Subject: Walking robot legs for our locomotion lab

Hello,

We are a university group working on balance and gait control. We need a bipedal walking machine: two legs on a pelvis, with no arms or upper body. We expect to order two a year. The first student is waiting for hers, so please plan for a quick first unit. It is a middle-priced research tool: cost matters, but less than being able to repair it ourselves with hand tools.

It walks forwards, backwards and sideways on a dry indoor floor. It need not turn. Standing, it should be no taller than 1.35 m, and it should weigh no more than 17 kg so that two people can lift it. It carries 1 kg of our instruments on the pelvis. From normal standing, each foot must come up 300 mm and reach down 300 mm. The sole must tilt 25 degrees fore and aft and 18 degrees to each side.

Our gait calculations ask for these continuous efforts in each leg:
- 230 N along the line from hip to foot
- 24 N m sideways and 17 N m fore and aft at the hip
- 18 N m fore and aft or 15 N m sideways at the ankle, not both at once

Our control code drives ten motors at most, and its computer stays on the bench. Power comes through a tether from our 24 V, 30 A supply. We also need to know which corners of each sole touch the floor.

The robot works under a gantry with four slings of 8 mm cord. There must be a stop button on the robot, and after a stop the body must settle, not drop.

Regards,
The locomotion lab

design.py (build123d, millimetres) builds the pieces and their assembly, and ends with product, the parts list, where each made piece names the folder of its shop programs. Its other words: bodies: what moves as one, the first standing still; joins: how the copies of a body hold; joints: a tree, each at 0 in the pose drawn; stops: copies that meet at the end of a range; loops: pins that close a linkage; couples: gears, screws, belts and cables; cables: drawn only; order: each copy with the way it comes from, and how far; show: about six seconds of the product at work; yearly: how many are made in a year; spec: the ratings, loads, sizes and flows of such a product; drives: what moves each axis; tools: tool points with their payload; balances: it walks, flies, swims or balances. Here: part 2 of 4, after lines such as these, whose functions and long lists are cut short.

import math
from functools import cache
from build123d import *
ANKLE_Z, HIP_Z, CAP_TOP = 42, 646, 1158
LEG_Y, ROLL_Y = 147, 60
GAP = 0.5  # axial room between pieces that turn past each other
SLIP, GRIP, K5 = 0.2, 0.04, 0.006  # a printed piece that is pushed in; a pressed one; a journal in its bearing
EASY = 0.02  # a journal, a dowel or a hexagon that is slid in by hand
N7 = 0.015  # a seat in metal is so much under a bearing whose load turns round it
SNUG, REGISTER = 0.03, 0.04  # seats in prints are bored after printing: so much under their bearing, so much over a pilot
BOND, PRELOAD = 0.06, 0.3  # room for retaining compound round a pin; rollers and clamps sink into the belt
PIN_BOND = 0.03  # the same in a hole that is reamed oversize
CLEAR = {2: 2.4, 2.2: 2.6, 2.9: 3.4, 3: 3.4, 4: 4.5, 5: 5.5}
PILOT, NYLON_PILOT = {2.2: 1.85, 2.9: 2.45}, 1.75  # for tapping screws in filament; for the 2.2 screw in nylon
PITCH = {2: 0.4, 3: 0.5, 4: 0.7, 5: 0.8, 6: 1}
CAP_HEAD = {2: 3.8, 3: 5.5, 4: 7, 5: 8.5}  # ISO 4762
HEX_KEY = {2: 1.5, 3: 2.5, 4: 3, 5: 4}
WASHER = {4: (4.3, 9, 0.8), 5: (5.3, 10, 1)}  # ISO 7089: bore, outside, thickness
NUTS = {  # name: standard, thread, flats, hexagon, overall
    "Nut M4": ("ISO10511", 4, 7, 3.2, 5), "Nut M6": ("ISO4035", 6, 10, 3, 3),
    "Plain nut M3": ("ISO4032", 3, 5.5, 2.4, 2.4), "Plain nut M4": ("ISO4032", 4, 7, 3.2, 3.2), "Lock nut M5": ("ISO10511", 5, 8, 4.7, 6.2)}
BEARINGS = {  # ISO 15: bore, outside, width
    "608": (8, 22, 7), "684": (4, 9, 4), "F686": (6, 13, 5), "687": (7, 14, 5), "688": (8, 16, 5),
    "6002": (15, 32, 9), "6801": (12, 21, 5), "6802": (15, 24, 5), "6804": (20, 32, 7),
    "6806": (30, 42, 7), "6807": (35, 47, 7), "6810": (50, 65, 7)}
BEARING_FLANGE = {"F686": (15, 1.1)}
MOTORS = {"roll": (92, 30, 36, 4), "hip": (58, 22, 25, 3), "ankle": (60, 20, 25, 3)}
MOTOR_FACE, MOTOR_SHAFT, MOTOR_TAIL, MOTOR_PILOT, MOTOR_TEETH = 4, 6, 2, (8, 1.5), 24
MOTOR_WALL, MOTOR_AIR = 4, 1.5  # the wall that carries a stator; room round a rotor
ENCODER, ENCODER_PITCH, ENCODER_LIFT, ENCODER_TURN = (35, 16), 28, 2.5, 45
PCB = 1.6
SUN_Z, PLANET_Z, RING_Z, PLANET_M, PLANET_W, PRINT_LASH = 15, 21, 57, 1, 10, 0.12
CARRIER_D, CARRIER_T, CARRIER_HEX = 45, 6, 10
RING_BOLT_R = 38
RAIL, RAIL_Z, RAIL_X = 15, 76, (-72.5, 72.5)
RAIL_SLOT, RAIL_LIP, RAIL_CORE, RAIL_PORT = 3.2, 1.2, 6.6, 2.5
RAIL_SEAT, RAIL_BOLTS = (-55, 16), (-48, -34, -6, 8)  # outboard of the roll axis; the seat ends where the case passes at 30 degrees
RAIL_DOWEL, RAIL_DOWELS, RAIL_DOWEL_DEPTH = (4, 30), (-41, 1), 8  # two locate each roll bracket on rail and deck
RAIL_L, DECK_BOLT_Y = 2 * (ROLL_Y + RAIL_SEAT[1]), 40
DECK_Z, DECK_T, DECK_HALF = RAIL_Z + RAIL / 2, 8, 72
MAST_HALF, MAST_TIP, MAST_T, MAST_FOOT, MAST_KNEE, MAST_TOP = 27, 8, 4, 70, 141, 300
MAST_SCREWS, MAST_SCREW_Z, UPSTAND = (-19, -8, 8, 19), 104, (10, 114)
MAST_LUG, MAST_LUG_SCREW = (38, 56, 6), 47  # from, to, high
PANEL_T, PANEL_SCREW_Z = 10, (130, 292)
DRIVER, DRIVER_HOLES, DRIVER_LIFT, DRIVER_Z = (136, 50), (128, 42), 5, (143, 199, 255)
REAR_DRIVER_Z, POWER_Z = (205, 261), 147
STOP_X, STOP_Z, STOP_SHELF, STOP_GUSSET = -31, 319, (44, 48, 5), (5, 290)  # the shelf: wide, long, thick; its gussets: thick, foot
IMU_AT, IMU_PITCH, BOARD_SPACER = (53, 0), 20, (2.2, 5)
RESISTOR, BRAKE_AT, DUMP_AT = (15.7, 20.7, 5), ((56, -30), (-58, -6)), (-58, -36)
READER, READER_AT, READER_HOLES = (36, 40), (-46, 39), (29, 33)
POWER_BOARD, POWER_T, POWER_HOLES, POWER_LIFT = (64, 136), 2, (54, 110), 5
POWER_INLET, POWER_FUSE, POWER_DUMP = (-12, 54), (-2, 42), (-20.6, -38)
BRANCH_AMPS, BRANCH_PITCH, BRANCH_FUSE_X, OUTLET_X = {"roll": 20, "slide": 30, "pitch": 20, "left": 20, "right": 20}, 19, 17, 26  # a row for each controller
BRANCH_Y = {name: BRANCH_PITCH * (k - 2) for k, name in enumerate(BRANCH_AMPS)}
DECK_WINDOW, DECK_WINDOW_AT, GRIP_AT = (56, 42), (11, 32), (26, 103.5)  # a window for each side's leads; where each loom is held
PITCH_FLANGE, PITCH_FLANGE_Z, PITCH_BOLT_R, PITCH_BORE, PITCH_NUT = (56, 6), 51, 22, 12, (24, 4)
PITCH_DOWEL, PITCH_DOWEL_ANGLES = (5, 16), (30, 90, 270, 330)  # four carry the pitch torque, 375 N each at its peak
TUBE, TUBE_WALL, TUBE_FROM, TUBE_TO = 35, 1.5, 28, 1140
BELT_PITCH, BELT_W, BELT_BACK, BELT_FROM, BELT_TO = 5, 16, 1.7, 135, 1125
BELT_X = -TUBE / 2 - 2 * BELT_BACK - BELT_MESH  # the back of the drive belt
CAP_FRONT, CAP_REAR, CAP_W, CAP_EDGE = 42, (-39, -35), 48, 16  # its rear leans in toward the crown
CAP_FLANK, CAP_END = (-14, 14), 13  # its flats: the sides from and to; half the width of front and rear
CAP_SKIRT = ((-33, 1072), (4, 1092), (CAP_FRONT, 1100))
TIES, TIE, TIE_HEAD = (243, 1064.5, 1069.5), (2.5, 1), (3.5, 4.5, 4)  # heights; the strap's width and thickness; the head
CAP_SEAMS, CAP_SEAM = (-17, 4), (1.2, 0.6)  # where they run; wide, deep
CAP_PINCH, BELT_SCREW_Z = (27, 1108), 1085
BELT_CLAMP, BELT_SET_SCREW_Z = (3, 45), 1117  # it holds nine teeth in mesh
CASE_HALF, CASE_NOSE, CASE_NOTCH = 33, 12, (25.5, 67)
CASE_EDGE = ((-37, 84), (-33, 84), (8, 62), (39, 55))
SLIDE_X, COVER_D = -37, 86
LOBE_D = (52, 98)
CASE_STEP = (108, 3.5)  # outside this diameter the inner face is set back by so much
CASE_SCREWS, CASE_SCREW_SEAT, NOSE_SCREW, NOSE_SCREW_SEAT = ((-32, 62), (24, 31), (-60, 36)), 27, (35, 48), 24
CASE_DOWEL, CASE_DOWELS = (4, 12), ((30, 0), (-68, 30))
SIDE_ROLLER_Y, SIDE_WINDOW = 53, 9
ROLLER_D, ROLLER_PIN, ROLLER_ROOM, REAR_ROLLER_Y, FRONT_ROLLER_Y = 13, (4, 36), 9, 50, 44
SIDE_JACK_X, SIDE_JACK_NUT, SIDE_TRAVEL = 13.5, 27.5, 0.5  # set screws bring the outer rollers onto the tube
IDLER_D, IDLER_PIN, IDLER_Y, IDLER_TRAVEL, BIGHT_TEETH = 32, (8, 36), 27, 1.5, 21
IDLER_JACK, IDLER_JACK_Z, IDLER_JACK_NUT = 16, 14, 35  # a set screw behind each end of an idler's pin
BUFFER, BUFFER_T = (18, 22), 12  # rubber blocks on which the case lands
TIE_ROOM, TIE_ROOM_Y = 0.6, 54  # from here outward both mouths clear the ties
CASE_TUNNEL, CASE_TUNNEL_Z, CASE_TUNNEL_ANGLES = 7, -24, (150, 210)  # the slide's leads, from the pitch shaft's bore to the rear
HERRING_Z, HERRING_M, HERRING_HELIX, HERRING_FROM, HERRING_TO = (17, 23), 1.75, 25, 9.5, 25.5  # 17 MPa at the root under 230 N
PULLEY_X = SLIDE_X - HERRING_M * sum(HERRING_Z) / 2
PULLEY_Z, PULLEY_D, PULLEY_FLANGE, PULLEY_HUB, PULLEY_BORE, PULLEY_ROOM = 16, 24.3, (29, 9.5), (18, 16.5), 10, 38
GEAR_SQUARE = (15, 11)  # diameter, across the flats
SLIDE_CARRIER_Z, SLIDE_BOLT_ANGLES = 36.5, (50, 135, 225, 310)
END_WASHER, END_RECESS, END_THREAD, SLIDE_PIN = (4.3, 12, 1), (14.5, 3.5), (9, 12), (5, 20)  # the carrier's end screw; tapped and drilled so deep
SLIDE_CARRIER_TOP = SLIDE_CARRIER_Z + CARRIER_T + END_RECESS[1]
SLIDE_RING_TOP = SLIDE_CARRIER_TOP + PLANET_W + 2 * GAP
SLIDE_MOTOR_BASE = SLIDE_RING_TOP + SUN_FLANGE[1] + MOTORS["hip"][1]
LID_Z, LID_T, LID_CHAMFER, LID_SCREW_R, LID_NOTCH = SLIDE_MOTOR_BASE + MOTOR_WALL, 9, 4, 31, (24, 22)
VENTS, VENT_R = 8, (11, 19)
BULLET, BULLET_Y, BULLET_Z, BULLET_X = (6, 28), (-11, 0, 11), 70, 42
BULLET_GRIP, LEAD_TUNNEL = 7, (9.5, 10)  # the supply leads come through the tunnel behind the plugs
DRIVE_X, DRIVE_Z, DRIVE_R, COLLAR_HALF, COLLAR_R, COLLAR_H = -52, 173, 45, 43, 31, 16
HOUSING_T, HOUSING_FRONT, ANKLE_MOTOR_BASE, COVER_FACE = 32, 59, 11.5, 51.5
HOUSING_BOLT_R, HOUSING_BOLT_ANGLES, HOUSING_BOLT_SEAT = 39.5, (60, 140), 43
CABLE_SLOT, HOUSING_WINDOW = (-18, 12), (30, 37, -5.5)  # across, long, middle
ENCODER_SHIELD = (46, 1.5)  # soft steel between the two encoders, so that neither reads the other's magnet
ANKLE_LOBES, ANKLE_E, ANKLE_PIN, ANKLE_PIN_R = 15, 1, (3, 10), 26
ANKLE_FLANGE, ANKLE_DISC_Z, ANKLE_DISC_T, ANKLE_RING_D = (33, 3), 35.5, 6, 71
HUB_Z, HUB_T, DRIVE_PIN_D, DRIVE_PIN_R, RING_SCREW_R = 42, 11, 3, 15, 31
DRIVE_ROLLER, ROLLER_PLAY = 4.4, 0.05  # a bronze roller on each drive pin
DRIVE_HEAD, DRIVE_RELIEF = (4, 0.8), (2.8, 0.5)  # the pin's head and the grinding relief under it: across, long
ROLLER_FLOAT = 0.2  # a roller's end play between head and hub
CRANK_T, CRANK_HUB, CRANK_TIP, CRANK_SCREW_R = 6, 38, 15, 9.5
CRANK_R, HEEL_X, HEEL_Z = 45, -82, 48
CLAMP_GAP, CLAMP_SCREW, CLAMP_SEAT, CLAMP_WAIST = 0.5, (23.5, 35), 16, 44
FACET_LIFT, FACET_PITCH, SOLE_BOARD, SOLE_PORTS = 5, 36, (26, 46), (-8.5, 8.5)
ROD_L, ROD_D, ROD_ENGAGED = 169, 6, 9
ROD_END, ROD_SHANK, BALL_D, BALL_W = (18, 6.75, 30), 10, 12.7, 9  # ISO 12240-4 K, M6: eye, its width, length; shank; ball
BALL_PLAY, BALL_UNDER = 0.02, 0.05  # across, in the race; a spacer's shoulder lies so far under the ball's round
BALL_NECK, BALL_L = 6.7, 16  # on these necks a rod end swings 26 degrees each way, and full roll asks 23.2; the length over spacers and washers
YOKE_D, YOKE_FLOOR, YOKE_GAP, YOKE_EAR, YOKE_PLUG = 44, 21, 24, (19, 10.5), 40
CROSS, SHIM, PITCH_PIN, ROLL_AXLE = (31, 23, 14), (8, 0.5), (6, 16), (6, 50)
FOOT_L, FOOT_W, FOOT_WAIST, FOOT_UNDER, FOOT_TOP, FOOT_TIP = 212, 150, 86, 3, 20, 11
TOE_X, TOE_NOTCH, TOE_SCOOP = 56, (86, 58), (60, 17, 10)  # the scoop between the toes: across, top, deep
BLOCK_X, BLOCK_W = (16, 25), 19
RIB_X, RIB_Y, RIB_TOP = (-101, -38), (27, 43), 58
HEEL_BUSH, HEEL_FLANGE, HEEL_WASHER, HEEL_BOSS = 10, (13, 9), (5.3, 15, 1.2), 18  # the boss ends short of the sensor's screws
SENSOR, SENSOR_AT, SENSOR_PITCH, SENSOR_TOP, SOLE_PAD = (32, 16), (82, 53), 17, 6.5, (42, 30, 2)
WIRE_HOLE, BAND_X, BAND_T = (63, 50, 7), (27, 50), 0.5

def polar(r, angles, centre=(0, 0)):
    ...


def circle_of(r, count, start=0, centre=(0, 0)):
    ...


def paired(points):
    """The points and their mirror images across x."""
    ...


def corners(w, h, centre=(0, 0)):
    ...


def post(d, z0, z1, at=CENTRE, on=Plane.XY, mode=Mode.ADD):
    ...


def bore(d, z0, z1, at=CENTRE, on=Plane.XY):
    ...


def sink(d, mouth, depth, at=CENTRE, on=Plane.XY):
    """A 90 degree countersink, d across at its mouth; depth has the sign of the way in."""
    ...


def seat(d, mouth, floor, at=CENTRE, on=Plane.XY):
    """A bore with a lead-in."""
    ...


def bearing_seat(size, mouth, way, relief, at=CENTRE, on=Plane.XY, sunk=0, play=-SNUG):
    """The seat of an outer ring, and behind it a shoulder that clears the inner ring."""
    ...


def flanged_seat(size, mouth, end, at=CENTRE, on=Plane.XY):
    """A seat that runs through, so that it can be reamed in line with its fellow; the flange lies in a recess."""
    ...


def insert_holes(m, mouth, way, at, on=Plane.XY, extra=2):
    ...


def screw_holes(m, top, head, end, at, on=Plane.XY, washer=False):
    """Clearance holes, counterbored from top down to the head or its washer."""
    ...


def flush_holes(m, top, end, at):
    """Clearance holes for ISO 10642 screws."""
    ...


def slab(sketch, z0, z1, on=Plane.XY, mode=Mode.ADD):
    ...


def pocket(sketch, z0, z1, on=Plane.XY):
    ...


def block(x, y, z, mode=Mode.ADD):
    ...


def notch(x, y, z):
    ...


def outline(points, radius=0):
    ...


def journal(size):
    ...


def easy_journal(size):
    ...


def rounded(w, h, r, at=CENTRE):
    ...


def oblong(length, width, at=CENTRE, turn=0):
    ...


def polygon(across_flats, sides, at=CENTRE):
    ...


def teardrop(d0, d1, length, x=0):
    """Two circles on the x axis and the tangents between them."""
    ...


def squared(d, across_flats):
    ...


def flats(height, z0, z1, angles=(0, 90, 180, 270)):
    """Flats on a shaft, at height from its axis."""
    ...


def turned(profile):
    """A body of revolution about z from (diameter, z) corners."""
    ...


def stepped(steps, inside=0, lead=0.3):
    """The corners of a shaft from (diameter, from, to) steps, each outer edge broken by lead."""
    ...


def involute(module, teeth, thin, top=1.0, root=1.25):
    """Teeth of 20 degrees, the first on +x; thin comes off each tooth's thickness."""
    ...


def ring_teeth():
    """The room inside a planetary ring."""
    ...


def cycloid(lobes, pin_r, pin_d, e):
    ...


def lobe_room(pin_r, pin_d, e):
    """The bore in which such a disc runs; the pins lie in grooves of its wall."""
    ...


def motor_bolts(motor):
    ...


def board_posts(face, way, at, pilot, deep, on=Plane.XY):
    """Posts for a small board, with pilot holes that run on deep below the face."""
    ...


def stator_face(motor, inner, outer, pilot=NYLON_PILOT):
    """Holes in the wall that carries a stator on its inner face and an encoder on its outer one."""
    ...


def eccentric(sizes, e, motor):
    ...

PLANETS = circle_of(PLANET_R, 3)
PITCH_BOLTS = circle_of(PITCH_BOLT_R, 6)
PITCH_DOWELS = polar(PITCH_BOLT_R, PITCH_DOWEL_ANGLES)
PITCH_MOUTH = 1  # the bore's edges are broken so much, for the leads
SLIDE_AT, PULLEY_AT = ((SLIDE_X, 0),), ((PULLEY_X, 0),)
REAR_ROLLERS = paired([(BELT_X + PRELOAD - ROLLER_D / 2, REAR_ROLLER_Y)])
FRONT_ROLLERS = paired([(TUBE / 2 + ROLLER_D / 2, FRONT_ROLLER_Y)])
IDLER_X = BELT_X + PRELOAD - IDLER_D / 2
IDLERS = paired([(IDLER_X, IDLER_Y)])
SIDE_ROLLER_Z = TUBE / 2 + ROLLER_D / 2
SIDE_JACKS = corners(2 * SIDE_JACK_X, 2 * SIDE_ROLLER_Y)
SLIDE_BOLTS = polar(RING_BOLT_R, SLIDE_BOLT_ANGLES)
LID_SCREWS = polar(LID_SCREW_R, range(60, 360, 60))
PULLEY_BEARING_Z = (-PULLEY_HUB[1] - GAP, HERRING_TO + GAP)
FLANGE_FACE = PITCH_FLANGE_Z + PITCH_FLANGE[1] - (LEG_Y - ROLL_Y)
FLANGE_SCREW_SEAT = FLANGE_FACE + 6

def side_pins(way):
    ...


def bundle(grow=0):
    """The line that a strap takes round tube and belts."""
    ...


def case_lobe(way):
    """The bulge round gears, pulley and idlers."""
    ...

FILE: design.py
def case_half(way):
    """What both halves share; way is 1 for the outer half and -1 for the inner one."""
    face, room, (rear, end) = way * CASE_HALF, way * ROLLER_ROOM, CASE_EDGE[0]
    edge = list(CASE_EDGE) + [(x, -y) for x, y in CASE_EDGE[::-1]]
    pin_floor, (_, _, nut_flats, nut_high, _) = way * (ROLLER_PIN[1] / 2 + SLIP), NUTS["Plain nut M4"]
    with BuildPart() as p:
        slab(outline(edge), 0, face)
        fillet([e for e in p.edges().filter_by(Axis.Z) if abs(e.center().X - CASE_EDGE[2][0]) < 1], 60)
        chamfer([e for e in p.edges().group_by(Axis.Z)[-1 if way > 0 else 0] if rear < e.center().X < CASE_EDGE[-1][0]], 2)
        pocket(nose_rounding(way), -end, end, Plane.ZX)
        add(case_lobe(way))
        for s in (1, -1):
            notch((rear, 0), (s * CASE_NOTCH[1], s * end), (0, way * CASE_NOTCH[0]))  # takes the cap's skirt above, the buffers below
            pocket(Rot(0, 0, 90) * bundle(TIE[1] + TIE_ROOM), s * TIE_ROOM_Y, s * end, Plane.ZX)
            notch((BELT_X - TIE_HEAD[0] - TIE_ROOM, 0), (s * TIE_ROOM_Y, s * end), (0, way * (TIE_HEAD[1] / 2 + TIE_ROOM)))
        pocket(polygon(TUBE + 2, 8), -end, end, Plane.ZX)
        notch((BELT_X - 1, 0), (-end, end), (0, room))
        bore(ROLLER_D + 2, 0, room, REAR_ROLLERS + FRONT_ROLLERS)
        for x, y in REAR_ROLLERS:  # their slots are open to the rear
            notch((rear - 6, x), (y - ROLLER_D / 2 - 1, y + ROLLER_D / 2 + 1), (0, room))
        seat(ROLLER_PIN[0] + (SLIP / 2 if way > 0 else 0), room, pin_floor, REAR_ROLLERS + FRONT_ROLLERS)
        pocket(oblong(2 * ROLLER_D, ROLLER_D + 2, [(y, z - way * (ROLLER_D / 2 - 1)) for y, z in side_pins(way)], 90), -ROLLER_ROOM, ROLLER_ROOM, Plane.YZ)

        notch((PULLEY_X, IDLER_X), (-PULLEY_ROOM / 2, PULLEY_ROOM / 2), (0, room))  # the bight's way
        notch((IDLER_X, BELT_X), (-REAR_ROLLER_Y, REAR_ROLLER_Y), (0, room))
        pocket(oblong(IDLER_D + 2 + 2 * IDLER_TRAVEL, IDLER_D + 2, IDLERS, 90), 0, room)
        pocket(oblong(IDLER_PIN[0] + SLIP / 2 + 2 * IDLER_TRAVEL, IDLER_PIN[0] + SLIP / 2, IDLERS, 90), room, pin_floor)
        for s in (1, -1):
            notch((IDLER_X - (nut_flats + SLIP) / 2, IDLER_X + (nut_flats + SLIP) / 2), (s * (IDLER_JACK_NUT - SLIP), s * (IDLER_JACK_NUT + nut_high)), (room, pin_floor))
            bore(CLEAR[4], s * IDLER_Y, s * LOBE_D[1] / 2, [(way * IDLER_JACK_Z, IDLER_X)], Plane.ZX)
    return p.part


def nose_rounding(way):
    """What is taken off the case's front edge, seen along the leg."""
    x, z = CASE_EDGE[-1][0], way * CASE_HALF
    with BuildSketch() as s:
        with Locations((z, x)):
            Rectangle(2 * CASE_NOSE, 2 * CASE_NOSE)
        with Locations((z - way * CASE_NOSE, x - CASE_NOSE)):
            Circle(CASE_NOSE, mode=Mode.SUBTRACT)
    return s.sketch


def make_inner_case():
    with BuildPart() as p:
        add(case_half(-1))
        d, deep = CASE_STEP  # what can reach behind the gearbox clears the roll housing's lugs at any pitch
        step = outline([(d / 2, -CASE_HALF), (d / 2 + deep, deep - CASE_HALF), (d, deep - CASE_HALF), (d, -CASE_HALF)])
        revolve(Plane.XZ * step, Axis.Z, mode=Mode.SUBTRACT)
        for y, z in side_pins(-1):  # a window behind each roller
            notch((-ROLLER_ROOM, ROLLER_ROOM), (y - ROLLER_D / 2, y + ROLLER_D / 2), (z, -CASE_HALF))
        bore(PULLEY_ROOM, 0, PULLEY_BEARING_Z[0], PULLEY_AT)
        bearing_seat("688", PULLEY_BEARING_Z[0], -1, 1, PULLEY_AT)
        bearing_seat("688", -ROLLER_ROOM, -1, 1, SLIDE_AT)
        seat(ROLLER_PIN[0] + 2, CASE_EDGE[0][0], -ROLLER_PIN[1] / 2, side_pins(-1), Plane.YZ)  # the way in for the pins
        bore(ROLLER_PIN[0], -ROLLER_PIN[1] / 2, ROLLER_PIN[1] / 2 + 2, side_pins(-1), Plane.YZ)
        seat(PITCH_FLANGE[0] + 2 * SLIP, -CASE_HALF, FLANGE_FACE)
        screw_holes(4, 0, FLANGE_SCREW_SEAT, FLANGE_FACE, PITCH_BOLTS, washer=True)
        for s in (1, -1):  # two counterbores open into the leg's way
            notch((s * (PITCH_BOLT_R - 5), s * PITCH_BOLT_R), (-CAP_HEAD[4] / 2, CAP_HEAD[4] / 2), (FLANGE_SCREW_SEAT + 1, 0))
        seat(PITCH_DOWEL[0], FLANGE_FACE, FLANGE_FACE + PITCH_DOWEL[1] - PITCH_FLANGE[1] + GAP, PITCH_DOWELS)
        bore(PITCH_BORE + 2 * PITCH_MOUTH, FLANGE_FACE, CASE_TUNNEL_Z + CASE_TUNNEL / 2)  # a floor keeps the leads off the leg
        for a in CASE_TUNNEL_ANGLES:  # open toward the flange, where the leads turn
            bore(CASE_TUNNEL, 0, LOBE_D[1], [(0, CASE_TUNNEL_Z)], Plane.YZ.rotated((0, 0, a)))
            pocket(Rot(0, 0, a) * oblong(PITCH_BOLT_R, CASE_TUNNEL - 1, [(PITCH_BOLT_R / 2, 0)]), FLANGE_FACE, CASE_TUNNEL_Z)
        insert_holes(4, 0, -1, paired(CASE_SCREWS))
        insert_holes(3, 0, -1, paired([NOSE_SCREW]))
        bore(CASE_DOWEL[0], 0, -CASE_DOWEL[1] / 2, CASE_DOWELS)
    return p.part


def make_outer_case():
    roof, (_, _, nut_flats, nut_high, _) = PULLEY_BEARING_Z[1], NUTS["Plain nut M3"]
    with BuildPart() as p:
        add(case_half(1))
        bore(HERRING_M * (HERRING_Z[1] + 2) + 2.5, 0, roof, PULLEY_AT)
        bore(HERRING_M * (HERRING_Z[0] + 2) + 2, 0, roof, SLIDE_AT)
        bearing_seat("688", roof, 1, GAP, PULLEY_AT, play=0)  # at size, so that this half lifts off its bearings
        bearing_seat("6801", roof, 1, 2, SLIDE_AT, play=0)
        pocket(oblong(ROLLER_PIN[0] + BOND + 2 * SIDE_TRAVEL, ROLLER_PIN[0] + BOND, side_pins(1), 90), CASE_EDGE[0][0], ROLLER_PIN[1] / 2 + SLIP, Plane.YZ)
        windows = paired([(0, SIDE_ROLLER_Y)])
        bore(SIDE_WINDOW, SIDE_ROLLER_Z, CASE_HALF, windows)
        pocket(rounded(2 * SIDE_JACK_X + nut_flats + 1.5, nut_flats + SLIP, 0.5, windows), SIDE_JACK_NUT - SLIP, SIDE_JACK_NUT + nut_high)
        bore(CLEAR[3], SIDE_ROLLER_Z, CASE_HALF, SIDE_JACKS)
        screw_holes(4, CASE_HALF, CASE_SCREW_SEAT, 0, paired(CASE_SCREWS))
        screw_holes(3, CASE_HALF, NOSE_SCREW_SEAT, 0, paired([NOSE_SCREW]))
        pocket(oblong(CASE_NOSE, CAP_HEAD[3] + 0.7, paired([(NOSE_SCREW[0] + 3, NOSE_SCREW[1])])), NOSE_SCREW_SEAT, CASE_HALF)  # these counterbores open to the nose
        seat(CASE_DOWEL[0] + EASY, 0, CASE_DOWEL[1] / 2 + 1, CASE_DOWELS)
        insert_holes(3, CASE_HALF, -1, polar(RING_BOLT_R, SLIDE_BOLT_ANGLES, SLIDE_AT[0]))
    return p.part


def buffer_outline():
    return rounded(*BUFFER, 1)


def make_buffer():
    with BuildPart() as p:
        slab(buffer_outline(), 0, BUFFER_T)
    return p.part


ROLLERS = {"Guide roller": (ROLLER_D, 7.5, "684"), "Belt idler": (IDLER_D, 13, "688")}  # outside, bore, bearings


def roller(piece):
    d, inside, size = ROLLERS[piece]
    outside, width = BEARINGS[size][1:]
    with BuildPart() as p:
        turned(stepped([(d, -BELT_W / 2, BELT_W / 2)], inside))
        for s in (1, -1):
            bore(outside, s * BELT_W / 2, s * (BELT_W / 2 - width))
    return p.part


def make_guide_roller():
    return roller("Guide roller")


def make_belt_idler():
    """Runs on the belt's back, so it is larger than the pulley."""
    return roller("Belt idler")


def herringbone(teeth, hand):
    half = (HERRING_TO - HERRING_FROM) / 2
    twist = hand * math.degrees(half * math.tan(math.radians(HERRING_HELIX)) / (HERRING_M * teeth / 2))
    middle = Plane.XY.offset(HERRING_FROM + half)
    section = (middle * involute(HERRING_M, teeth, PRINT_LASH)).face()
    with BuildPart() as p:
        add(Solid.extrude_linear_with_rotation(section, middle.origin, (0, 0, half), twist))
        mirror(about=middle)
        pocket(squared(GEAR_SQUARE[0] - GRIP, GEAR_SQUARE[1] - GRIP), HERRING_FROM, HERRING_TO)  # the square carries the torque
    return p.part


def make_herringbone_pinion():
    return herringbone(HERRING_Z[0], 1)


def make_herringbone_wheel():
    return herringbone(HERRING_Z[1], -1)


PULLEY_SPINDLE = [(journal("688"), PULLEY_BEARING_Z[0] - BEARINGS["688"][2], PULLEY_BEARING_Z[0]), (PULLEY_BORE, PULLEY_BEARING_Z[0], HERRING_FROM),
                  (GEAR_SQUARE[0], HERRING_FROM, HERRING_TO), (PULLEY_BORE, HERRING_TO, PULLEY_BEARING_Z[1]),
                  (journal("688"), PULLEY_BEARING_Z[1], PULLEY_BEARING_Z[1] + BEARINGS["688"][2])]
SET_SCREW_SPAN, SET_SCREW_FLAT, SET_SCREW_ANGLES = (-PULLEY_HUB[1], -PULLEY_FLANGE[1]), PULLEY_BORE / 2 - 0.5, (0, 90)


def make_pulley_shaft():
    with BuildPart() as p:
        turned(stepped(PULLEY_SPINDLE))
        flats(GEAR_SQUARE[1] / 2, HERRING_FROM, HERRING_TO)
        flats(SET_SCREW_FLAT, *SET_SCREW_SPAN, SET_SCREW_ANGLES)
    return p.part


SLIDE_SHAFT = [(journal("688"), -ROLLER_ROOM - BEARINGS["688"][2], -ROLLER_ROOM), (9.5, -ROLLER_ROOM, HERRING_FROM),
               (GEAR_SQUARE[0], HERRING_FROM, PULLEY_BEARING_Z[1]), (journal("6801"), PULLEY_BEARING_Z[1], SLIDE_CARRIER_Z)]
SLIDE_HEX = (SLIDE_CARRIER_Z, SLIDE_CARRIER_Z + CARRIER_T - SLIP)  # short, so that the end screw clamps the carrier


def make_slide_shaft():
    """Carries the herringbone pinion between a bearing in each half of the case; it passes through the neck of the belt's bight."""
    with BuildPart() as p:
        turned(stepped(SLIDE_SHAFT))
        slab(polygon(CARRIER_HEX - EASY, 6), *SLIDE_HEX)
        flats(GEAR_SQUARE[1] / 2, HERRING_FROM, HERRING_TO)
        for d, deep in zip((4, 4 - PITCH[4]), END_THREAD):
            bore(d, SLIDE_HEX[1], SLIDE_HEX[1] - deep)
    return p.part


SLIDE_CARRIER = [(CARRIER_D, SLIDE_CARRIER_Z, SLIDE_CARRIER_TOP)]


def make_slide_carrier():
    """Slid onto the shaft's hexagon and held by an end screw: with that out, carrier and ring lift off, and bare the case's two rear screws."""
    with BuildPart() as p:
        turned(stepped(SLIDE_CARRIER))
        pocket(polygon(CARRIER_HEX, 6), SLIDE_CARRIER_Z, SLIDE_CARRIER_TOP)
        bore(END_RECESS[0], SLIDE_CARRIER_TOP - END_RECESS[1], SLIDE_CARRIER_TOP)
        bore(SLIDE_PIN[0], SLIDE_CARRIER_Z, SLIDE_CARRIER_TOP, PLANETS)
    return p.part


def make_slide_ring():
    floor, spigot = SLIDE_CARRIER_Z - GAP, (18 - SLIP, 1.5)
    with BuildPart() as p:
        post(COVER_D, CASE_HALF, SLIDE_RING_TOP)
        post(spigot[0], CASE_HALF - spigot[1], CASE_HALF)  # pilot behind the shaft's bearing
        post(MOTORS["hip"][0] + 10 - SLIP, SLIDE_RING_TOP, SLIDE_RING_TOP + 2)  # pilot in the motor housing
        pocket(ring_teeth(), SLIDE_CARRIER_TOP, SLIDE_RING_TOP)
        bore(MOTORS["hip"][0] + 2 * MOTOR_AIR, SLIDE_RING_TOP, SLIDE_RING_TOP + 2)
        bore(MOTORS["hip"][0] + 2 * MOTOR_AIR, floor, SLIDE_CARRIER_TOP)
        bore(BEARINGS["6801"][0] + 2, CASE_HALF - spigot[1], floor)
        bore(CLEAR[3], CASE_HALF, SLIDE_RING_TOP, SLIDE_BOLTS)
    return p.part


SLIDE_BOLT_SEAT = CASE_HALF + 44


def make_slide_motor_housing():
    d, (deep, wide) = MOTORS["hip"][0], LEAD_TUNNEL
    bullets = [(y, BULLET_Z) for y in BULLET_Y]
    with BuildPart() as p:
        post(COVER_D, SLIDE_RING_TOP, LID_Z)
        block((0, BULLET_X + BULLET_GRIP), (BULLET_Y[0] - 6, BULLET_Y[-1] + 6), (BULLET_Z - wide / 2 - 2.5, BULLET_Z + wide / 2 + 2.5))  # holds the phase plugs
        bore(d + 2 * MOTOR_AIR, SLIDE_RING_TOP, SLIDE_MOTOR_BASE - 3)
        bore(d - 12, SLIDE_MOTOR_BASE - 3, SLIDE_MOTOR_BASE)
        seat(d + 10, SLIDE_RING_TOP, SLIDE_RING_TOP + 2.5)
        notch((18, COVER_D / 2), (-8, 8), (SLIDE_MOTOR_BASE - 5, LID_Z))  # way out for the leads
        bore(7, SLIDE_MOTOR_BASE - 3, LID_Z, polar(20, (135, 180, 270, 315)))  # air
        bore(CLEAR[3], SLIDE_RING_TOP, SLIDE_BOLT_SEAT, SLIDE_BOLTS)
        for a in SLIDE_BOLT_ANGLES:  # the screws' heads lie in scallops of the rim
            pocket(Rot(0, 0, a) * rounded(14, 10, 3, [(RING_BOLT_R + 3.5, 0)]), SLIDE_BOLT_SEAT, LID_Z)
        insert_holes(3, LID_Z, -1, LID_SCREWS, extra=1)
        pocket(rounded(wide, deep, 1, [(BULLET_Z, BULLET_X - deep / 2)]), -COVER_D / 2, COVER_D / 2, Plane.ZX)
        bore(BULLET[0], BULLET_X - 1, COVER_D, bullets, Plane.YZ)
        stator_face("hip", SLIDE_MOTOR_BASE, LID_Z)
    return p.part


def make_slide_motor_lid():
    """The round cover with eight vents."""
    top = LID_Z + LID_T
    with BuildPart() as p:
        post(COVER_D, LID_Z, top)
        chamfer(p.edges().sort_by(Axis.Z)[-1], LID_CHAMFER)
        bore(2 * LID_SCREW_R - 12, LID_Z, top - 2.5)
        pocket(rounded(40, LID_NOTCH[1], 3, [(LID_NOTCH[0] + 20, 0)]), LID_Z, top)
        notch((0, LID_SCREW_R), (-LID_NOTCH[1] / 2, LID_NOTCH[1] / 2), (LID_Z, top - 2.5))
        for k in range(VENTS):
            a = 360 * k / VENTS
            pocket(outline(polar(VENT_R[0], (a - 9, a + 9)) + polar(VENT_R[1], (a + 12, a - 12)), 1), top - 2.5, top)
        screw_holes(3, top, top - 4, LID_Z, LID_SCREWS)
    return p.part


# ======================================================================== leg
BELT_CLAMP_X = BELT_X + PRELOAD - BELT_CLAMP[0]  # its back
BELT_SCREWS = [(0, BELT_SCREW_Z), (0, BELT_SET_SCREW_Z)]
BELT_NUT_X = BELT_CLAMP_X - 1 - SLIP - NUTS["Plain nut M4"][3]


def cap_section(rear, under):
    half = [(rear + under, CAP_END), *[(x, CAP_W / 2 - under) for x in CAP_FLANK], (CAP_FRONT - under, CAP_END)]
    return outline(half + [(x, -y) for x, y in half[::-1]], CAP_EDGE + 1 - under)


def cap_body(under=0):
    """The cap's outside, or what lies so far under it."""
    levels = zip((CAP_SKIRT[0][1], CAP_TOP - under), CAP_REAR)
    with BuildPart() as p:
        loft([Plane.XY.offset(z) * cap_section(rear, under) for z, rear in levels], ruled=True)
        fillet(p.edges().group_by(Axis.Z)[-1], CAP_EDGE - under)
    return p.part


def cap_seams():
    wide, deep = CAP_SEAM
    with BuildPart() as p:
        for x in CAP_SEAMS:
            block((x - wide / 2, x + wide / 2), (-CAP_W, CAP_W), (CAP_SKIRT[0][1], CAP_TOP))
        add(cap_body(deep), mode=Mode.SUBTRACT)
    return p.part


def make_top_cap():
    """Pinches the tube's top, anchors the belts and ends the stroke."""
    low, pinch = CAP_SKIRT[0][1], [CAP_PINCH[::-1]]
    with BuildPart() as p:
        add(cap_body())
        add(cap_seams(), mode=Mode.SUBTRACT)
        pocket(outline([*CAP_SKIRT, (CAP_FRONT, low)]), -CAP_W, CAP_W, Plane.XZ)
        pocket(polygon(TUBE, 8), low, TUBE_TO)
        notch((BELT_CLAMP_X - 1, 0), (-BELT_W / 2 - SLIP, BELT_W / 2 + SLIP), (low, BELT_TO + 2))
        notch((0, CAP_FRONT), (-0.75, 0.75), (low, TUBE_TO - 6))  # slit
        screw_holes(4, CAP_W / 2, 8, 0, pinch, Plane.ZX)
        bore(CLEAR[4], 0, -9, pinch, Plane.ZX)
        pocket(polygon(NUTS["Nut M4"][2] + SLIP, 6, pinch), -9, -CAP_W / 2, Plane.ZX)
        bore(CLEAR[4], CAP_REAR[0], BELT_NUT_X, BELT_SCREWS, Plane.YZ)
        pocket(polygon(NUTS["Plain nut M4"][2] + SLIP, 6, BELT_SCREWS), BELT_NUT_X, BELT_CLAMP_X, Plane.YZ)
    return p.part


def belt_clamp_outline():
    return rounded(BELT_W, BELT_CLAMP[1], 2)


def make_belt_clamp():
    with BuildPart() as p:
        slab(belt_clamp_outline(), 0, BELT_CLAMP[0])
    return p.part


# ======================================================================== ankle drives
TUBE_AT = ((0, -DRIVE_X),)  # on the plane across the leg
HOUSING_BOLTS = polar(HOUSING_BOLT_R, HOUSING_BOLT_ANGLES)  # long: through into the other half
COVER_SCREWS = [(x, -y) for x, y in HOUSING_BOLTS]
CLAMP_SCREWS = [(s * CLAMP_SCREW[1], CLAMP_SCREW[0]) for s in (1, -1)]
RING_SCREWS = circle_of(RING_SCREW_R, 6, 30)
ANKLE_PINS = circle_of(ANKLE_PIN_R, ANKLE_LOBES + 1)
DRIVE_PINS = circle_of(DRIVE_PIN_R, 6)
CRANK_SCREWS = circle_of(CRANK_SCREW_R, 6, 30)
ANKLE_MOTOR_TOP = ANKLE_MOTOR_BASE + MOTORS["ankle"][1]
ANKLE_BEARING_Z = HUB_Z + 1
CRANK_Z = HUB_Z + HUB_T
ANKLE_RING_BORE = ANKLE_FLANGE[0] + 6


def shield(r, front, half):
    """A circle that runs on, between tangents, to a straight front edge."""
    a = math.degrees(math.atan2(half, front) + math.acos(r / math.hypot(front, half)))
    upper, lower = polar(r, (a, -a))
    with BuildSketch() as s:
        with BuildLine():
            FilletPolyline(upper, (front, half), (front, -half), lower, radius=6)
            ThreePointArc(lower, (-r, 0), upper)
        make_face()
    return s.sketch


def make_ankle_housing():
    """One of two halves, each with a motor; together they take the back of the tube and squeeze 16 teeth of the belts against it."""
    wall = ANKLE_MOTOR_BASE - MOTOR_WALL
    with BuildPart() as p:
        post(2 * DRIVE_R, 0, HOUSING_T)
        block((0, HOUSING_FRONT), (-COLLAR_HALF, COLLAR_HALF), (0, HOUSING_T))
        pocket(polygon(TUBE, 8, TUBE_AT), -DRIVE_R, DRIVE_R, Plane.ZX)
        notch((BELT_X + PRELOAD - DRIVE_X, -DRIVE_X), (-DRIVE_R, DRIVE_R), (0, BELT_W / 2 + SLIP))
        bore(MOTORS["ankle"][0] + 2 * MOTOR_AIR, ANKLE_MOTOR_BASE, HOUSING_T)
        bore(ENCODER[0] + 7, 0, wall)
        bore(ENCODER_SHIELD[0] + 2 * SLIP, 0, ENCODER_SHIELD[1] / 2)
        notch(CABLE_SLOT, (-DRIVE_R, DRIVE_R), (0, wall))
        for s in (1, -1):  # leads and air
            pocket(rounded(*HOUSING_WINDOW[:2], 7, [(0, HOUSING_WINDOW[2])]), s * 20, s * DRIVE_R, Plane.ZX)
        stator_face("ankle", ANKLE_MOTOR_BASE, wall, PILOT[2.2])
        bore(CLEAR[4], 0, HOUSING_T, HOUSING_BOLTS)
        insert_holes(4, 0, 1, COVER_SCREWS, extra=3)
        insert_holes(4, HOUSING_T, -1, COVER_SCREWS)
        insert_holes(4, HOUSING_FRONT, -1, CLAMP_SCREWS, Plane.YZ, extra=3)
    return p.part


def make_encoder_shield():
    with BuildPart() as p:
        post(ENCODER_SHIELD[0], 0, ENCODER_SHIELD[1])
    return p.part


COVER_ROWS = ((HOUSING_T, DRIVE_R - 0.5, HOUSING_FRONT, 37), (43, 43, 55, 32), (COVER_FACE, 39, 47, 24))  # z, radius, front, half height there


def make_ankle_cover():
    with BuildPart() as p:
        loft([Plane.XY.offset(z) * shield(*row) for z, *row in COVER_ROWS])
        seat(ANKLE_RING_D + REGISTER, HOUSING_T, ANKLE_BEARING_Z)
        bearing_seat("6807", ANKLE_BEARING_Z, 1, 2)
        screw_holes(3, COVER_FACE, COVER_FACE - 3.5, ANKLE_BEARING_Z, RING_SCREWS)
        screw_holes(4, COVER_FACE, HOUSING_BOLT_SEAT, HOUSING_T, HOUSING_BOLTS + COVER_SCREWS)
        for angle in [s * a for a in HOUSING_BOLT_ANGLES for s in (1, -1)]:  # the counterbores run out to the rim
            pocket(Rot(0, 0, angle) * rounded(14, CAP_HEAD[4] + 1, 3.9, [(HOUSING_BOLT_R + 3, 0)]), HOUSING_BOLT_SEAT, COVER_FACE)
    return p.part


def make_ankle_ring():
    """Holds the sixteen pins."""
    with BuildPart() as p:
        post(ANKLE_RING_D, HOUSING_T, ANKLE_BEARING_Z)
        bore(ANKLE_RING_BORE, HOUSING_T, ANKLE_BEARING_Z)
        bore(lobe_room(ANKLE_PIN_R, ANKLE_PIN[0], ANKLE_E), ANKLE_DISC_Z - GAP, ANKLE_BEARING_Z)
        bore(ANKLE_PIN[0], ANKLE_BEARING_Z - ANKLE_PIN[1], ANKLE_BEARING_Z, ANKLE_PINS)  # the cover shuts them in
        insert_holes(3, ANKLE_BEARING_Z, -1, RING_SCREWS)
    return p.part


ANKLE_ROW = (ANKLE_LOBES, ANKLE_PIN_R, ANKLE_PIN[0], ANKLE_E)
DRIVE_HOLE = DRIVE_ROLLER + 2 * (ANKLE_E + ROLLER_PLAY)
ROLLER_Z = ANKLE_DISC_Z + DRIVE_HEAD[1]
ROLLER_L = HUB_Z - ROLLER_FLOAT - ROLLER_Z
ROLLER_BODY = [(DRIVE_ROLLER, 0, ROLLER_L)]
DRIVE_PIN = [(DRIVE_HEAD[0], ANKLE_DISC_Z, ROLLER_Z), (DRIVE_PIN_D, ROLLER_Z, CRANK_Z)]

def make_ankle_disc():
    """560 MPa on a ring pin at rated torque and 740 at peak; 450 on a drive roller at peak."""
    top = ANKLE_DISC_Z + ANKLE_DISC_T
    with BuildPart() as p:
        slab(cycloid(*ANKLE_ROW), ANKLE_DISC_Z, top)
        bearing_seat("6801", ANKLE_DISC_Z, 1, 1, play=BOND)
        bore(DRIVE_HOLE, ANKLE_DISC_Z, top, DRIVE_PINS)
    return p.part


def make_drive_roller():
    """Turns on its pin, and so rolls in the disc's hole."""
    with BuildPart() as p:
        turned(stepped(ROLLER_BODY, DRIVE_PIN_D + ROLLER_PLAY, 0.2))
    return p.part


def make_drive_pin():
    """Hardened and ground, and bonded in with its tip flush with the hub. Its head lies within the disc's hole, and keeps the roller off the eccentric."""
    with BuildPart() as p:
        turned(stepped(DRIVE_PIN))
        bore(DRIVE_HEAD[0], ROLLER_Z, ROLLER_Z + DRIVE_RELIEF[1])
        post(DRIVE_RELIEF[0], ROLLER_Z, ROLLER_Z + DRIVE_RELIEF[1])
    return p.part


ANKLE_TIP_Z = (HUB_Z, HUB_Z + BEARINGS["687"][2])  # two bearings share the tip's 730 N at peak torque
ANKLE_TIP_END = ANKLE_TIP_Z[1] + BEARINGS["687"][2]
ANKLE_ECCENTRIC = (
    [(ANKLE_FLANGE[0], ANKLE_MOTOR_TOP, ANKLE_MOTOR_TOP + ANKLE_FLANGE[1])],
    [(14, ANKLE_MOTOR_TOP + ANKLE_FLANGE[1], ANKLE_DISC_Z), (easy_journal("6801"), ANKLE_DISC_Z, ANKLE_DISC_Z + BEARINGS["6801"][2])],
    (easy_journal("687"), ANKLE_DISC_Z + BEARINGS["6801"][2], ANKLE_TIP_END))


def make_ankle_eccentric():
    return eccentric(ANKLE_ECCENTRIC, ANKLE_E, "ankle")


ANKLE_HUB = [(38.5, HUB_Z, ANKLE_BEARING_Z), (journal("6807"), ANKLE_BEARING_Z, CRANK_Z)]
HUB_BORE, HUB_SEAT = 12, BEARINGS["687"][1] - N7


def make_ankle_hub():
    with BuildPart() as p:
        turned(stepped(ANKLE_HUB, HUB_BORE))
        bore(HUB_SEAT, HUB_Z, ANKLE_TIP_END)
        bore(DRIVE_PIN_D + PIN_BOND, HUB_Z, CRANK_Z, DRIVE_PINS)
        bore(3, HUB_Z, CRANK_Z, CRANK_SCREWS)
    return p.part


def crank_outline():
    return teardrop(CRANK_TIP, CRANK_HUB, CRANK_R, -CRANK_R)


def make_ankle_crank():
    top = CRANK_Z + CRANK_T
    with BuildPart() as p:
        slab(crank_outline(), CRANK_Z, top)
        bore(6, CRANK_Z, top)
        bore(5, CRANK_Z, top, [(-CRANK_R, 0)])
        flush_holes(3, top, CRANK_Z, CRANK_SCREWS)
    return p.part


CLAMP_BACK = HOUSING_FRONT + DRIVE_X + CLAMP_GAP
CLAMP_BOLTS = corners(2 * CLAMP_SCREW[0], 2 * CLAMP_SCREW[1])


def facet(angle):
    """A flat of the clamp's waist: z points out of it, y up the leg."""
    return Plane(origin=(*polar(CLAMP_WAIST / 2, [angle])[0], 0), x_dir=(*polar(1, [angle + 90])[0], 0), z_dir=(*polar(1, [angle])[0], 0))


FACET_SCREWS, IMU_SCREWS = [(0, s * FACET_PITCH / 2) for s in (1, -1)], [(0, s * IMU_PITCH / 2) for s in (1, -1)]


def make_ankle_clamp():
    """Two collars and a waist that carries the sole board, the leg's IMU and the loom's socket."""
    with BuildPart() as p:
        slab(polygon(CLAMP_WAIST, 8), -COLLAR_HALF, COLLAR_HALF)
        for s in (1, -1):
            turned(stepped([(2 * COLLAR_R, *sorted((s * COLLAR_HALF, s * (COLLAR_HALF - COLLAR_H))))], lead=3))
        for angle in (45, -45):
            post(7, -1, FACET_LIFT, FACET_SCREWS, facet(angle))
            bore(PILOT[2.9], -3.5, FACET_LIFT, FACET_SCREWS, facet(angle))
        board_posts(0, 1, IMU_SCREWS, PILOT[2.2], 3.2, facet(0))
        notch((-COLLAR_R, CLAMP_BACK), (-COLLAR_R, COLLAR_R), (-COLLAR_HALF, COLLAR_HALF))
        pocket(polygon(TUBE, 8), -COLLAR_HALF, COLLAR_HALF)
        screw_holes(4, COLLAR_R, CLAMP_SEAT, CLAMP_BACK, CLAMP_BOLTS, Plane.YZ)
    return p.part


def make_sole_board():
    """Reads the four sensors of one sole."""
    with BuildPart() as p:
        slab(rounded(*SOLE_BOARD, 2), 0, PCB)
        bore(3.2, 0, PCB, FACET_SCREWS)
    return p.part


ROD_CUT = ROD_L - 2 * (ROD_END[2] - ROD_ENGAGED)
ROD_THREAD = ROD_ENGAGED + 7


def make_ankle_rod():
    with BuildPart() as p:
        post(ROD_D, 0, ROD_CUT)
    return p.part


SPACER_BORE, SPACER_END, BALL_FACE = 5.05, BALL_L / 2 - WASHER[5][2], 8.4
SHOULDER_R = BALL_D / 2 - BALL_UNDER


def make_ball_spacer():
    """One in each side of a rod end's ball: its shoulder is a sphere about the ball's centre, so that the race passes over it to a thin neck.
    It also brings the bore down to the M5 bolt."""
    with BuildPart() as p:
        Sphere(SHOULDER_R)
        post(BALL_FACE, BALL_W / 2, SPACER_END, mode=Mode.INTERSECT)
        post(BALL_NECK, BALL_W / 2, SPACER_END)
        post(ROD_D - EASY, GAP, BALL_W / 2)
        bore(SPACER_BORE, GAP, SPACER_END)
    return p.part


# ======================================================================== ankle joint and foot
def make_ankle_yoke():
    """Bonded into the tube; its ears carry the pitch bearings."""
    outer, r = YOKE_EAR
    with BuildPart() as p:
        slab(outline([(-r, 0), (r, 0), (17, YOKE_FLOOR), (-17, YOKE_FLOOR)]), -outer, outer, Plane.XZ)
        post(2 * r, -outer, outer, on=Plane.XZ)
        post(YOKE_D - 2, -r, YOKE_FLOOR, mode=Mode.INTERSECT)
        notch((-YOKE_D, YOKE_D), (-YOKE_GAP / 2, YOKE_GAP / 2), (-r, YOKE_FLOOR))
        turned(stepped([(YOKE_D, YOKE_FLOOR, TUBE_FROM)], lead=1))
        slab(polygon(TUBE - 2 * TUBE_WALL - SLIP, 8), TUBE_FROM, TUBE_FROM + YOKE_PLUG)
        chamfer(p.edges().group_by(Axis.Z)[-1], 1)
        bore(22, TUBE_FROM + 2, TUBE_FROM + YOKE_PLUG)
        for s in (1, -1):
            flanged_seat("F686", s * YOKE_GAP / 2, s * YOKE_D / 2, on=Plane.XZ)
    return p.part


def make_ankle_cross():
    with BuildPart() as p:
        slab(rounded(*CROSS[:2], 4), -CROSS[2] / 2, CROSS[2] / 2)
        bore(ROLL_AXLE[0], -CROSS[0], CROSS[0], on=Plane.YZ)
        bore(PITCH_PIN[0] + PIN_BOND, -CROSS[1], CROSS[1], on=Plane.XZ)
    return p.part


SENSORS = corners(2 * SENSOR_AT[0], 2 * SENSOR_AT[1])
SENSOR_SCREWS = [(x + s * SENSOR_PITCH / 2, y) for x, y in SENSORS for s in (1, -1)]
SENSOR_SEAT = SENSOR_TOP + 2.5
HEEL_Y = CRANK_Z + CRANK_T + BALL_L / 2  # the heel's ball stands plumb under the crank's
HEEL_FACE = HEEL_Y - BALL_L / 2 - HEEL_FLANGE[1]


def foot_outline(grow=0):
    tip, side, waist = FOOT_L / 2, FOOT_W / 2, FOOT_WAIST / 2
    half = [(-tip, side), (-TOE_X, side), (-TOE_X, waist), (TOE_X, waist), (TOE_X, side), (tip, side), (tip, TOE_NOTCH[1] / 2), (TOE_NOTCH[0], TOE_NOTCH[1] / 2 - 6)]
    with BuildSketch() as s:
        add(outline(half + [(x, -y) for x, y in half[::-1]], 6))
        if grow:
            offset(amount=grow)
    return s.sketch


def toe_slope(s, lift=0):
    """What is taken off toe or heel, seen from the side."""
    return outline([(s * TOE_X, FOOT_TOP + lift), (s * FOOT_L / 2, FOOT_TIP + lift), (s * FOOT_L / 2, FOOT_TOP + lift)])


def make_foot():
    axle = [(0, ANKLE_Z)]
    with BuildPart() as p:
        slab(foot_outline(), FOOT_UNDER, FOOT_TOP)
        fillet(p.edges().group_by(Axis.Z)[-1], 2)
        for s in (1, -1):
            pocket(toe_slope(s), -FOOT_W, FOOT_W, Plane.XZ)
        sink(TOE_SCOOP[0], TOE_SCOOP[1], -TOE_SCOOP[2], [(FOOT_L / 2, 0)])
        for s in (1, -1):
            add(heel_rib(s))
            for face, way in zip(RIB_Y, (1, -1)):
                pocket(rounded(28, 13, 5, [(RIB_X[1] - 20, RIB_TOP - 18)]), s * face, s * (face + way * 4), Plane.XZ)
            post(HEEL_BOSS, s * (RIB_Y[1] - 2), s * HEEL_FACE, [(HEEL_X, HEEL_Z)], Plane.XZ)
            seat(HEEL_BUSH, s * HEEL_FACE, s * RIB_Y[0], [(HEEL_X, HEEL_Z)], Plane.XZ)
            slab(outline([(-BLOCK_W / 2, ANKLE_Z), (-BLOCK_W, FOOT_TOP), (BLOCK_W, FOOT_TOP), (BLOCK_W / 2, ANKLE_Z)]), s * BLOCK_X[0], s * BLOCK_X[1], Plane.YZ)
            post(BLOCK_W, s * BLOCK_X[0], s * BLOCK_X[1], axle, Plane.YZ)
            flanged_seat("F686", s * BLOCK_X[0], s * BLOCK_X[1], axle, Plane.YZ)
        pocket(rounded(SENSOR[0] + 2 * SLIP, SENSOR[1] + 2 * SLIP, 3, SENSORS), FOOT_UNDER, SENSOR_TOP)
        screw_holes(2, FOOT_TOP, SENSOR_SEAT, SENSOR_TOP, SENSOR_SCREWS)
        bore(WIRE_HOLE[2], FOOT_UNDER, FOOT_TOP, corners(2 * WIRE_HOLE[0], 2 * WIRE_HOLE[1]))
    return p.part


def heel_rib(s):
    with BuildPart() as p:
        slab(outline([(RIB_X[0], FOOT_TIP), (RIB_X[1] + 12, FOOT_TIP), (RIB_X[1], RIB_TOP), (RIB_X[0] + 6, RIB_TOP)]), s * RIB_Y[0], s * RIB_Y[1], Plane.XZ)
        fillet(p.edges().filter_by(Axis.Y).group_by(Axis.Z)[-1], 8)
        fillet([e for side in p.faces().filter_by(Plane.XZ) for e in side.edges() if e.center().Z > FOOT_TIP + 1], 2)
    return p.part


HEEL_BUSH_STEPS = [(HEEL_BUSH - BOND, RIB_Y[0], HEEL_FACE), (HEEL_FLANGE[0], HEEL_FACE, HEEL_FACE + HEEL_FLANGE[1])]
HEEL_BUSH_BORE = 5.1


def make_heel_bush():
    """Spreads a rod's force over the whole width of rib and boss; the bolt clamps metal only."""
    with BuildPart() as p:
        turned(stepped(HEEL_BUSH_STEPS, HEEL_BUSH_BORE))
    return p.part


def sole_pad_outline():
    return rounded(*SOLE_PAD[:2], 5)


def make_sole_pad():
    with BuildPart() as p:
        slab(sole_pad_outline(), 0, SOLE_PAD[2])
    return p.part


# ======================================================================== pelvis
RAIL_HOLES, RAIL_DOWEL_HOLES = ([s * (ROLL_Y + x) for s in (1, -1) for x in places] for places in (RAIL_BOLTS, RAIL_DOWELS))
RAIL_CROSS_HOLES = (-DECK_BOLT_Y, 0, DECK_BOLT_Y)
DECK_TOP = DECK_Z + DECK_T
DECK_REAR_BOLTS, DECK_DOWELS = ([(RAIL_X[0], y) for y in places] for places in (RAIL_HOLES, RAIL_DOWEL_HOLES))
DECK_FRONT_BOLTS = [(RAIL_X[1], y) for y in RAIL_CROSS_HOLES]
MAST_FOOT_SCREWS = corners(2 * MAST_LUG_SCREW, 2 * DECK_HALF - UPSTAND[0])
READER_SCREWS = corners(*READER_HOLES, READER_AT)
POWER_SCREWS = corners(*POWER_HOLES[::-1], (0, POWER_Z))
DECK_IMU_SCREWS = [(IMU_AT[0], y) for _, y in IMU_SCREWS]
DECK_THREADS = {2: DECK_IMU_SCREWS + READER_SCREWS, 3: [*BRAKE_AT, DUMP_AT], 4: MAST_FOOT_SCREWS}
SIDE_SCREWS = [(x, MAST_SCREW_Z) for x in MAST_SCREWS] + [(0, z) for z in PANEL_SCREW_Z]


def rail_section():
    """The corners of a 15 x 15 profile with four slots for M3."""
    h, mouth, under, core = RAIL / 2, RAIL_SLOT / 2, RAIL / 2 - RAIL_LIP, RAIL_CORE / 2
    side = [(h, -h), (h, -mouth), (under, -mouth), (under, -3.2), (core + 1.2, -3.2), (core, -2), (core, 2), (core + 1.2, 3.2), (under, 3.2), (under, mouth), (h, mouth)]
    return [(x * c - y * s, x * s + y * c) for c, s in ((1, 0), (0, 1), (-1, 0), (0, -1)) for x, y in side]


def make_pelvis_rail():
    with BuildPart() as p:
        slab(outline(rail_section()), -RAIL_L / 2, RAIL_L / 2, Plane.ZX)
        bore(RAIL_PORT, -RAIL_L / 2, RAIL_L / 2, on=Plane.ZX)
        bore(CLEAR[4], -RAIL, RAIL, [(0, y) for y in RAIL_HOLES])
        bore(RAIL_DOWEL[0] + EASY, -RAIL, RAIL, [(0, y) for y in RAIL_DOWEL_HOLES])
        bore(CLEAR[4], -RAIL, RAIL, [(y, 0) for y in RAIL_CROSS_HOLES], Plane.YZ)
    return p.part


def deck_outline():
    """The looms and the leads of hip pitch and slide pass through its windows."""
    with BuildSketch() as s:
        RectangleRounded(RAIL_X[1] - RAIL_X[0] + RAIL, 2 * DECK_HALF, 4)
        with Locations(*paired([DECK_WINDOW_AT])):
            RectangleRounded(*DECK_WINDOW, 10, mode=Mode.SUBTRACT)
    return s.sketch


def make_pelvis_deck():
    """Closes the frame: it carries the pitch torque from hip to hip, bears the rails' bolts, and takes the resistors' heat."""
    with BuildPart() as p:
        slab(deck_outline(), DECK_Z, DECK_TOP)
        bore(CLEAR[4], DECK_Z, DECK_TOP, DECK_REAR_BOLTS + DECK_FRONT_BOLTS)
        bore(RAIL_DOWEL[0] + EASY, DECK_Z, DECK_TOP, DECK_DOWELS)
        for m, at in DECK_THREADS.items():
            bore(m, DECK_Z, DECK_TOP, at)
    return p.part


def make_mast_foot():
    """Stands on the deck's edge, and carries a mast side and a loom's grip."""
    (thick, top), (root, end, high) = UPSTAND, MAST_LUG
    half = [(end, DECK_TOP), (end, DECK_TOP + high), (root, DECK_TOP + high), (root - 2, top)]
    with BuildPart() as p:
        slab(outline(half + [(-x, z) for x, z in half[::-1]]), DECK_HALF - thick, DECK_HALF, Plane.XZ)
        insert_holes(3, DECK_HALF, -1, SIDE_SCREWS[:len(MAST_SCREWS)], Plane.XZ)
        bore(CLEAR[4], DECK_TOP, top, MAST_FOOT_SCREWS)
    return p.part


def mast_side_outline():
    half = [(MAST_HALF, MAST_FOOT), (MAST_HALF, MAST_KNEE), (MAST_TIP, MAST_TOP)]
    return outline(half + [(-x, z) for x, z in half[::-1]], 4)


def make_mast_side():
    with BuildPart() as p:
        slab(mast_side_outline(), 0, MAST_T)
        bore(CLEAR[3], 0, MAST_T, SIDE_SCREWS)
    return p.part


def make_mast_panel():
    """Carries three motor controllers in front, two and the power board behind, and the stop button on a shelf above them all."""
    half, (wide, long, thick), (gusset, gusset_foot) = PANEL_T / 2, STOP_SHELF, STOP_GUSSET
    with BuildPart() as p:
        slab(rounded(2 * DECK_HALF, MAST_TOP - UPSTAND[1], 2, [(0, (MAST_TOP + UPSTAND[1]) / 2)]), -half, half)
        block((-wide / 2, wide / 2), (MAST_TOP, STOP_Z), (-half, half))
        block((-wide / 2, wide / 2), (STOP_Z - thick, STOP_Z), (-long, 0))
        for s in (1, -1):
            slab(outline([(gusset_foot, -half), (STOP_Z - thick, -half), (STOP_Z - thick, -long)]), s * (wide / 2 - gusset), s * wide / 2, Plane.YZ)
        bore(22.3, STOP_Z - thick, STOP_Z, [(STOP_X, 0)], Plane.ZX)  # IEC 60947-5-1 hole for the stop button
        pocket(rounded(DECK_HALF, DRIVER[1] - 10, 8, [(0, z) for z in DRIVER_Z]), -half, half)
        bore(10, -half, half, [(0, MAST_TOP - 12)])
        bore(PILOT[2.9], -half, half, [at for z in DRIVER_Z + REAR_DRIVER_Z for at in corners(*DRIVER_HOLES, (0, z))])
        post(7, -half - POWER_LIFT, -half, POWER_SCREWS)
        bore(PILOT[2.9], -half - POWER_LIFT, half, POWER_SCREWS)
        for s in (1, -1):
            insert_holes(3, s * DECK_HALF, -s, [(z, 0) for z in PANEL_SCREW_Z], Plane.YZ)
    return p.part


def make_power_board():
    """Takes the tether, and feeds the controllers through the main fuse, two relays that the stop buttons hold in, and a fuse for each."""
    with BuildPart() as p:
        slab(rounded(*POWER_BOARD, 2), 0, POWER_T)
        bore(3.2, 0, POWER_T, corners(*POWER_HOLES))
        bore(2.4, 0, POWER_T, [POWER_FUSE, (BRANCH_FUSE_X, BRANCH_Y["slide"])])  # the pegs of the two large fuse holders
    return p.part


# ======================================================================== bought parts
def make_screw(standard, m, length):
    head, high = {"ISO4762": (CAP_HEAD.get(m), m), "ISO7380": (1.9 * m, 0.55 * m), "ISO10642": (2.24 * m, 0),
                  "ISO4026": (m, 0), "TAPPING": (1.9 * m, 0.83 * m)}[standard]
    crown = {"ISO4762": [(m, 0), (head, 0), (head, 0.9 * m), (head - 0.2 * m, high)],
             "ISO7380": [(m, 0), (head, 0), (head, 0.1 * m), (0.85 * head, 0.3 * m), (0.5 * head, high)],
             "ISO10642": [(m, -0.62 * m), (head, 0)], "ISO4026": [(m, 0)],
             "TAPPING": [(m, 0), (head, 0), (head, 0.45 * m), (0.65 * head, high)]}[standard]
    with BuildPart() as p:
        turned([(0, -length), (0.78 * m, -length), (m, 0.12 * m - length), *crown, (0, high)])
        pocket(polygon(HEX_KEY[m] if standard == "ISO4762" else 0.55 * m, 6), high - 0.4 * m, high)
    return p.part


def make_nut(name):
    _, m, across_flats, high, overall = NUTS[name]
    with BuildPart() as p:
        slab(Rot(0, 0, 30) * polygon(across_flats, 6), 0, high)
        post(across_flats - 0.4, 0, overall)
        bore(m, 0, overall)
    return p.part


def make_tube(outside, inside, z0, z1):
    with BuildPart() as p:
        post(outside, z0, z1)
        if inside:
            bore(inside, z0, z1)
    return p.part


def make_sleeve(inside, outside, length):
    return make_tube(outside, inside, 0, length)


def make_dowel(d, length):
    with BuildPart() as p:
        turned(stepped([(d, 0, length)], lead=0.1 * d))
    return p.part


def make_bearing_ring(size, ring):
    d, outside, width = BEARINGS[size]
    middle = d + 0.32 * (outside - d)
    if ring == "inner":
        return make_tube(middle, d, 0, width)
    with BuildPart() as p:
        post(outside, 0, width)
        if size in BEARING_FLANGE:
            post(BEARING_FLANGE[size][0], 0, BEARING_FLANGE[size][1])
        bore(middle + 0.5, 0, width)
    return p.part


def make_stator(motor):
    """Base, bearing tube and wound teeth; z = 0 is the mounting face."""
    d, length, _, m = MOTORS[motor]
    top = length - MOTOR_FACE - 2
    with BuildPart() as p:
        post(round(0.7 * d), 0, MOTOR_FACE)
        post(round(0.28 * d), MOTOR_FACE, top)
        post(round(0.55 * d), MOTOR_FACE + 2, top)
        with Locations((0, 0, (MOTOR_FACE + 2 + top) / 2)), PolarLocations(0.34 * d, MOTOR_TEETH):
            Box(0.17 * d, 0.06 * d, top - MOTOR_FACE - 2)
        bore(MOTOR_SHAFT + 0.06, 0, top)
        bore(MOTOR_SHAFT + 3, 0, 1)
        bore(m, 0, MOTOR_FACE, motor_bolts(motor))
    return p.part


def make_rotor(motor):
    """Magnet cup and shaft."""
    d, length, _, m = MOTORS[motor]
    roof = length - MOTOR_FACE
    with BuildPart() as p:
        turned([(0, -MOTOR_TAIL), (MOTOR_SHAFT, -MOTOR_TAIL), (MOTOR_SHAFT, 0), (MOTOR_SHAFT + 2, 0), (MOTOR_SHAFT + 2, 0.9), (MOTOR_SHAFT, 0.9),
                (MOTOR_SHAFT, roof - 1.9), (MOTOR_SHAFT + 2, roof - 1.9), (MOTOR_SHAFT + 2, roof), (0.87 * d, roof), (0.87 * d, MOTOR_FACE), (d, MOTOR_FACE),
                (d, length - 2), (d - 4, length), (MOTOR_PILOT[0] - 0.02, length), (MOTOR_PILOT[0] - 0.02, length + MOTOR_PILOT[1]), (0, length + MOTOR_PILOT[1])])
        bore(0.12 * d, roof, length, circle_of(0.36 * d, 6))
        bore(m, roof, length, motor_bolts(motor))
    return p.part
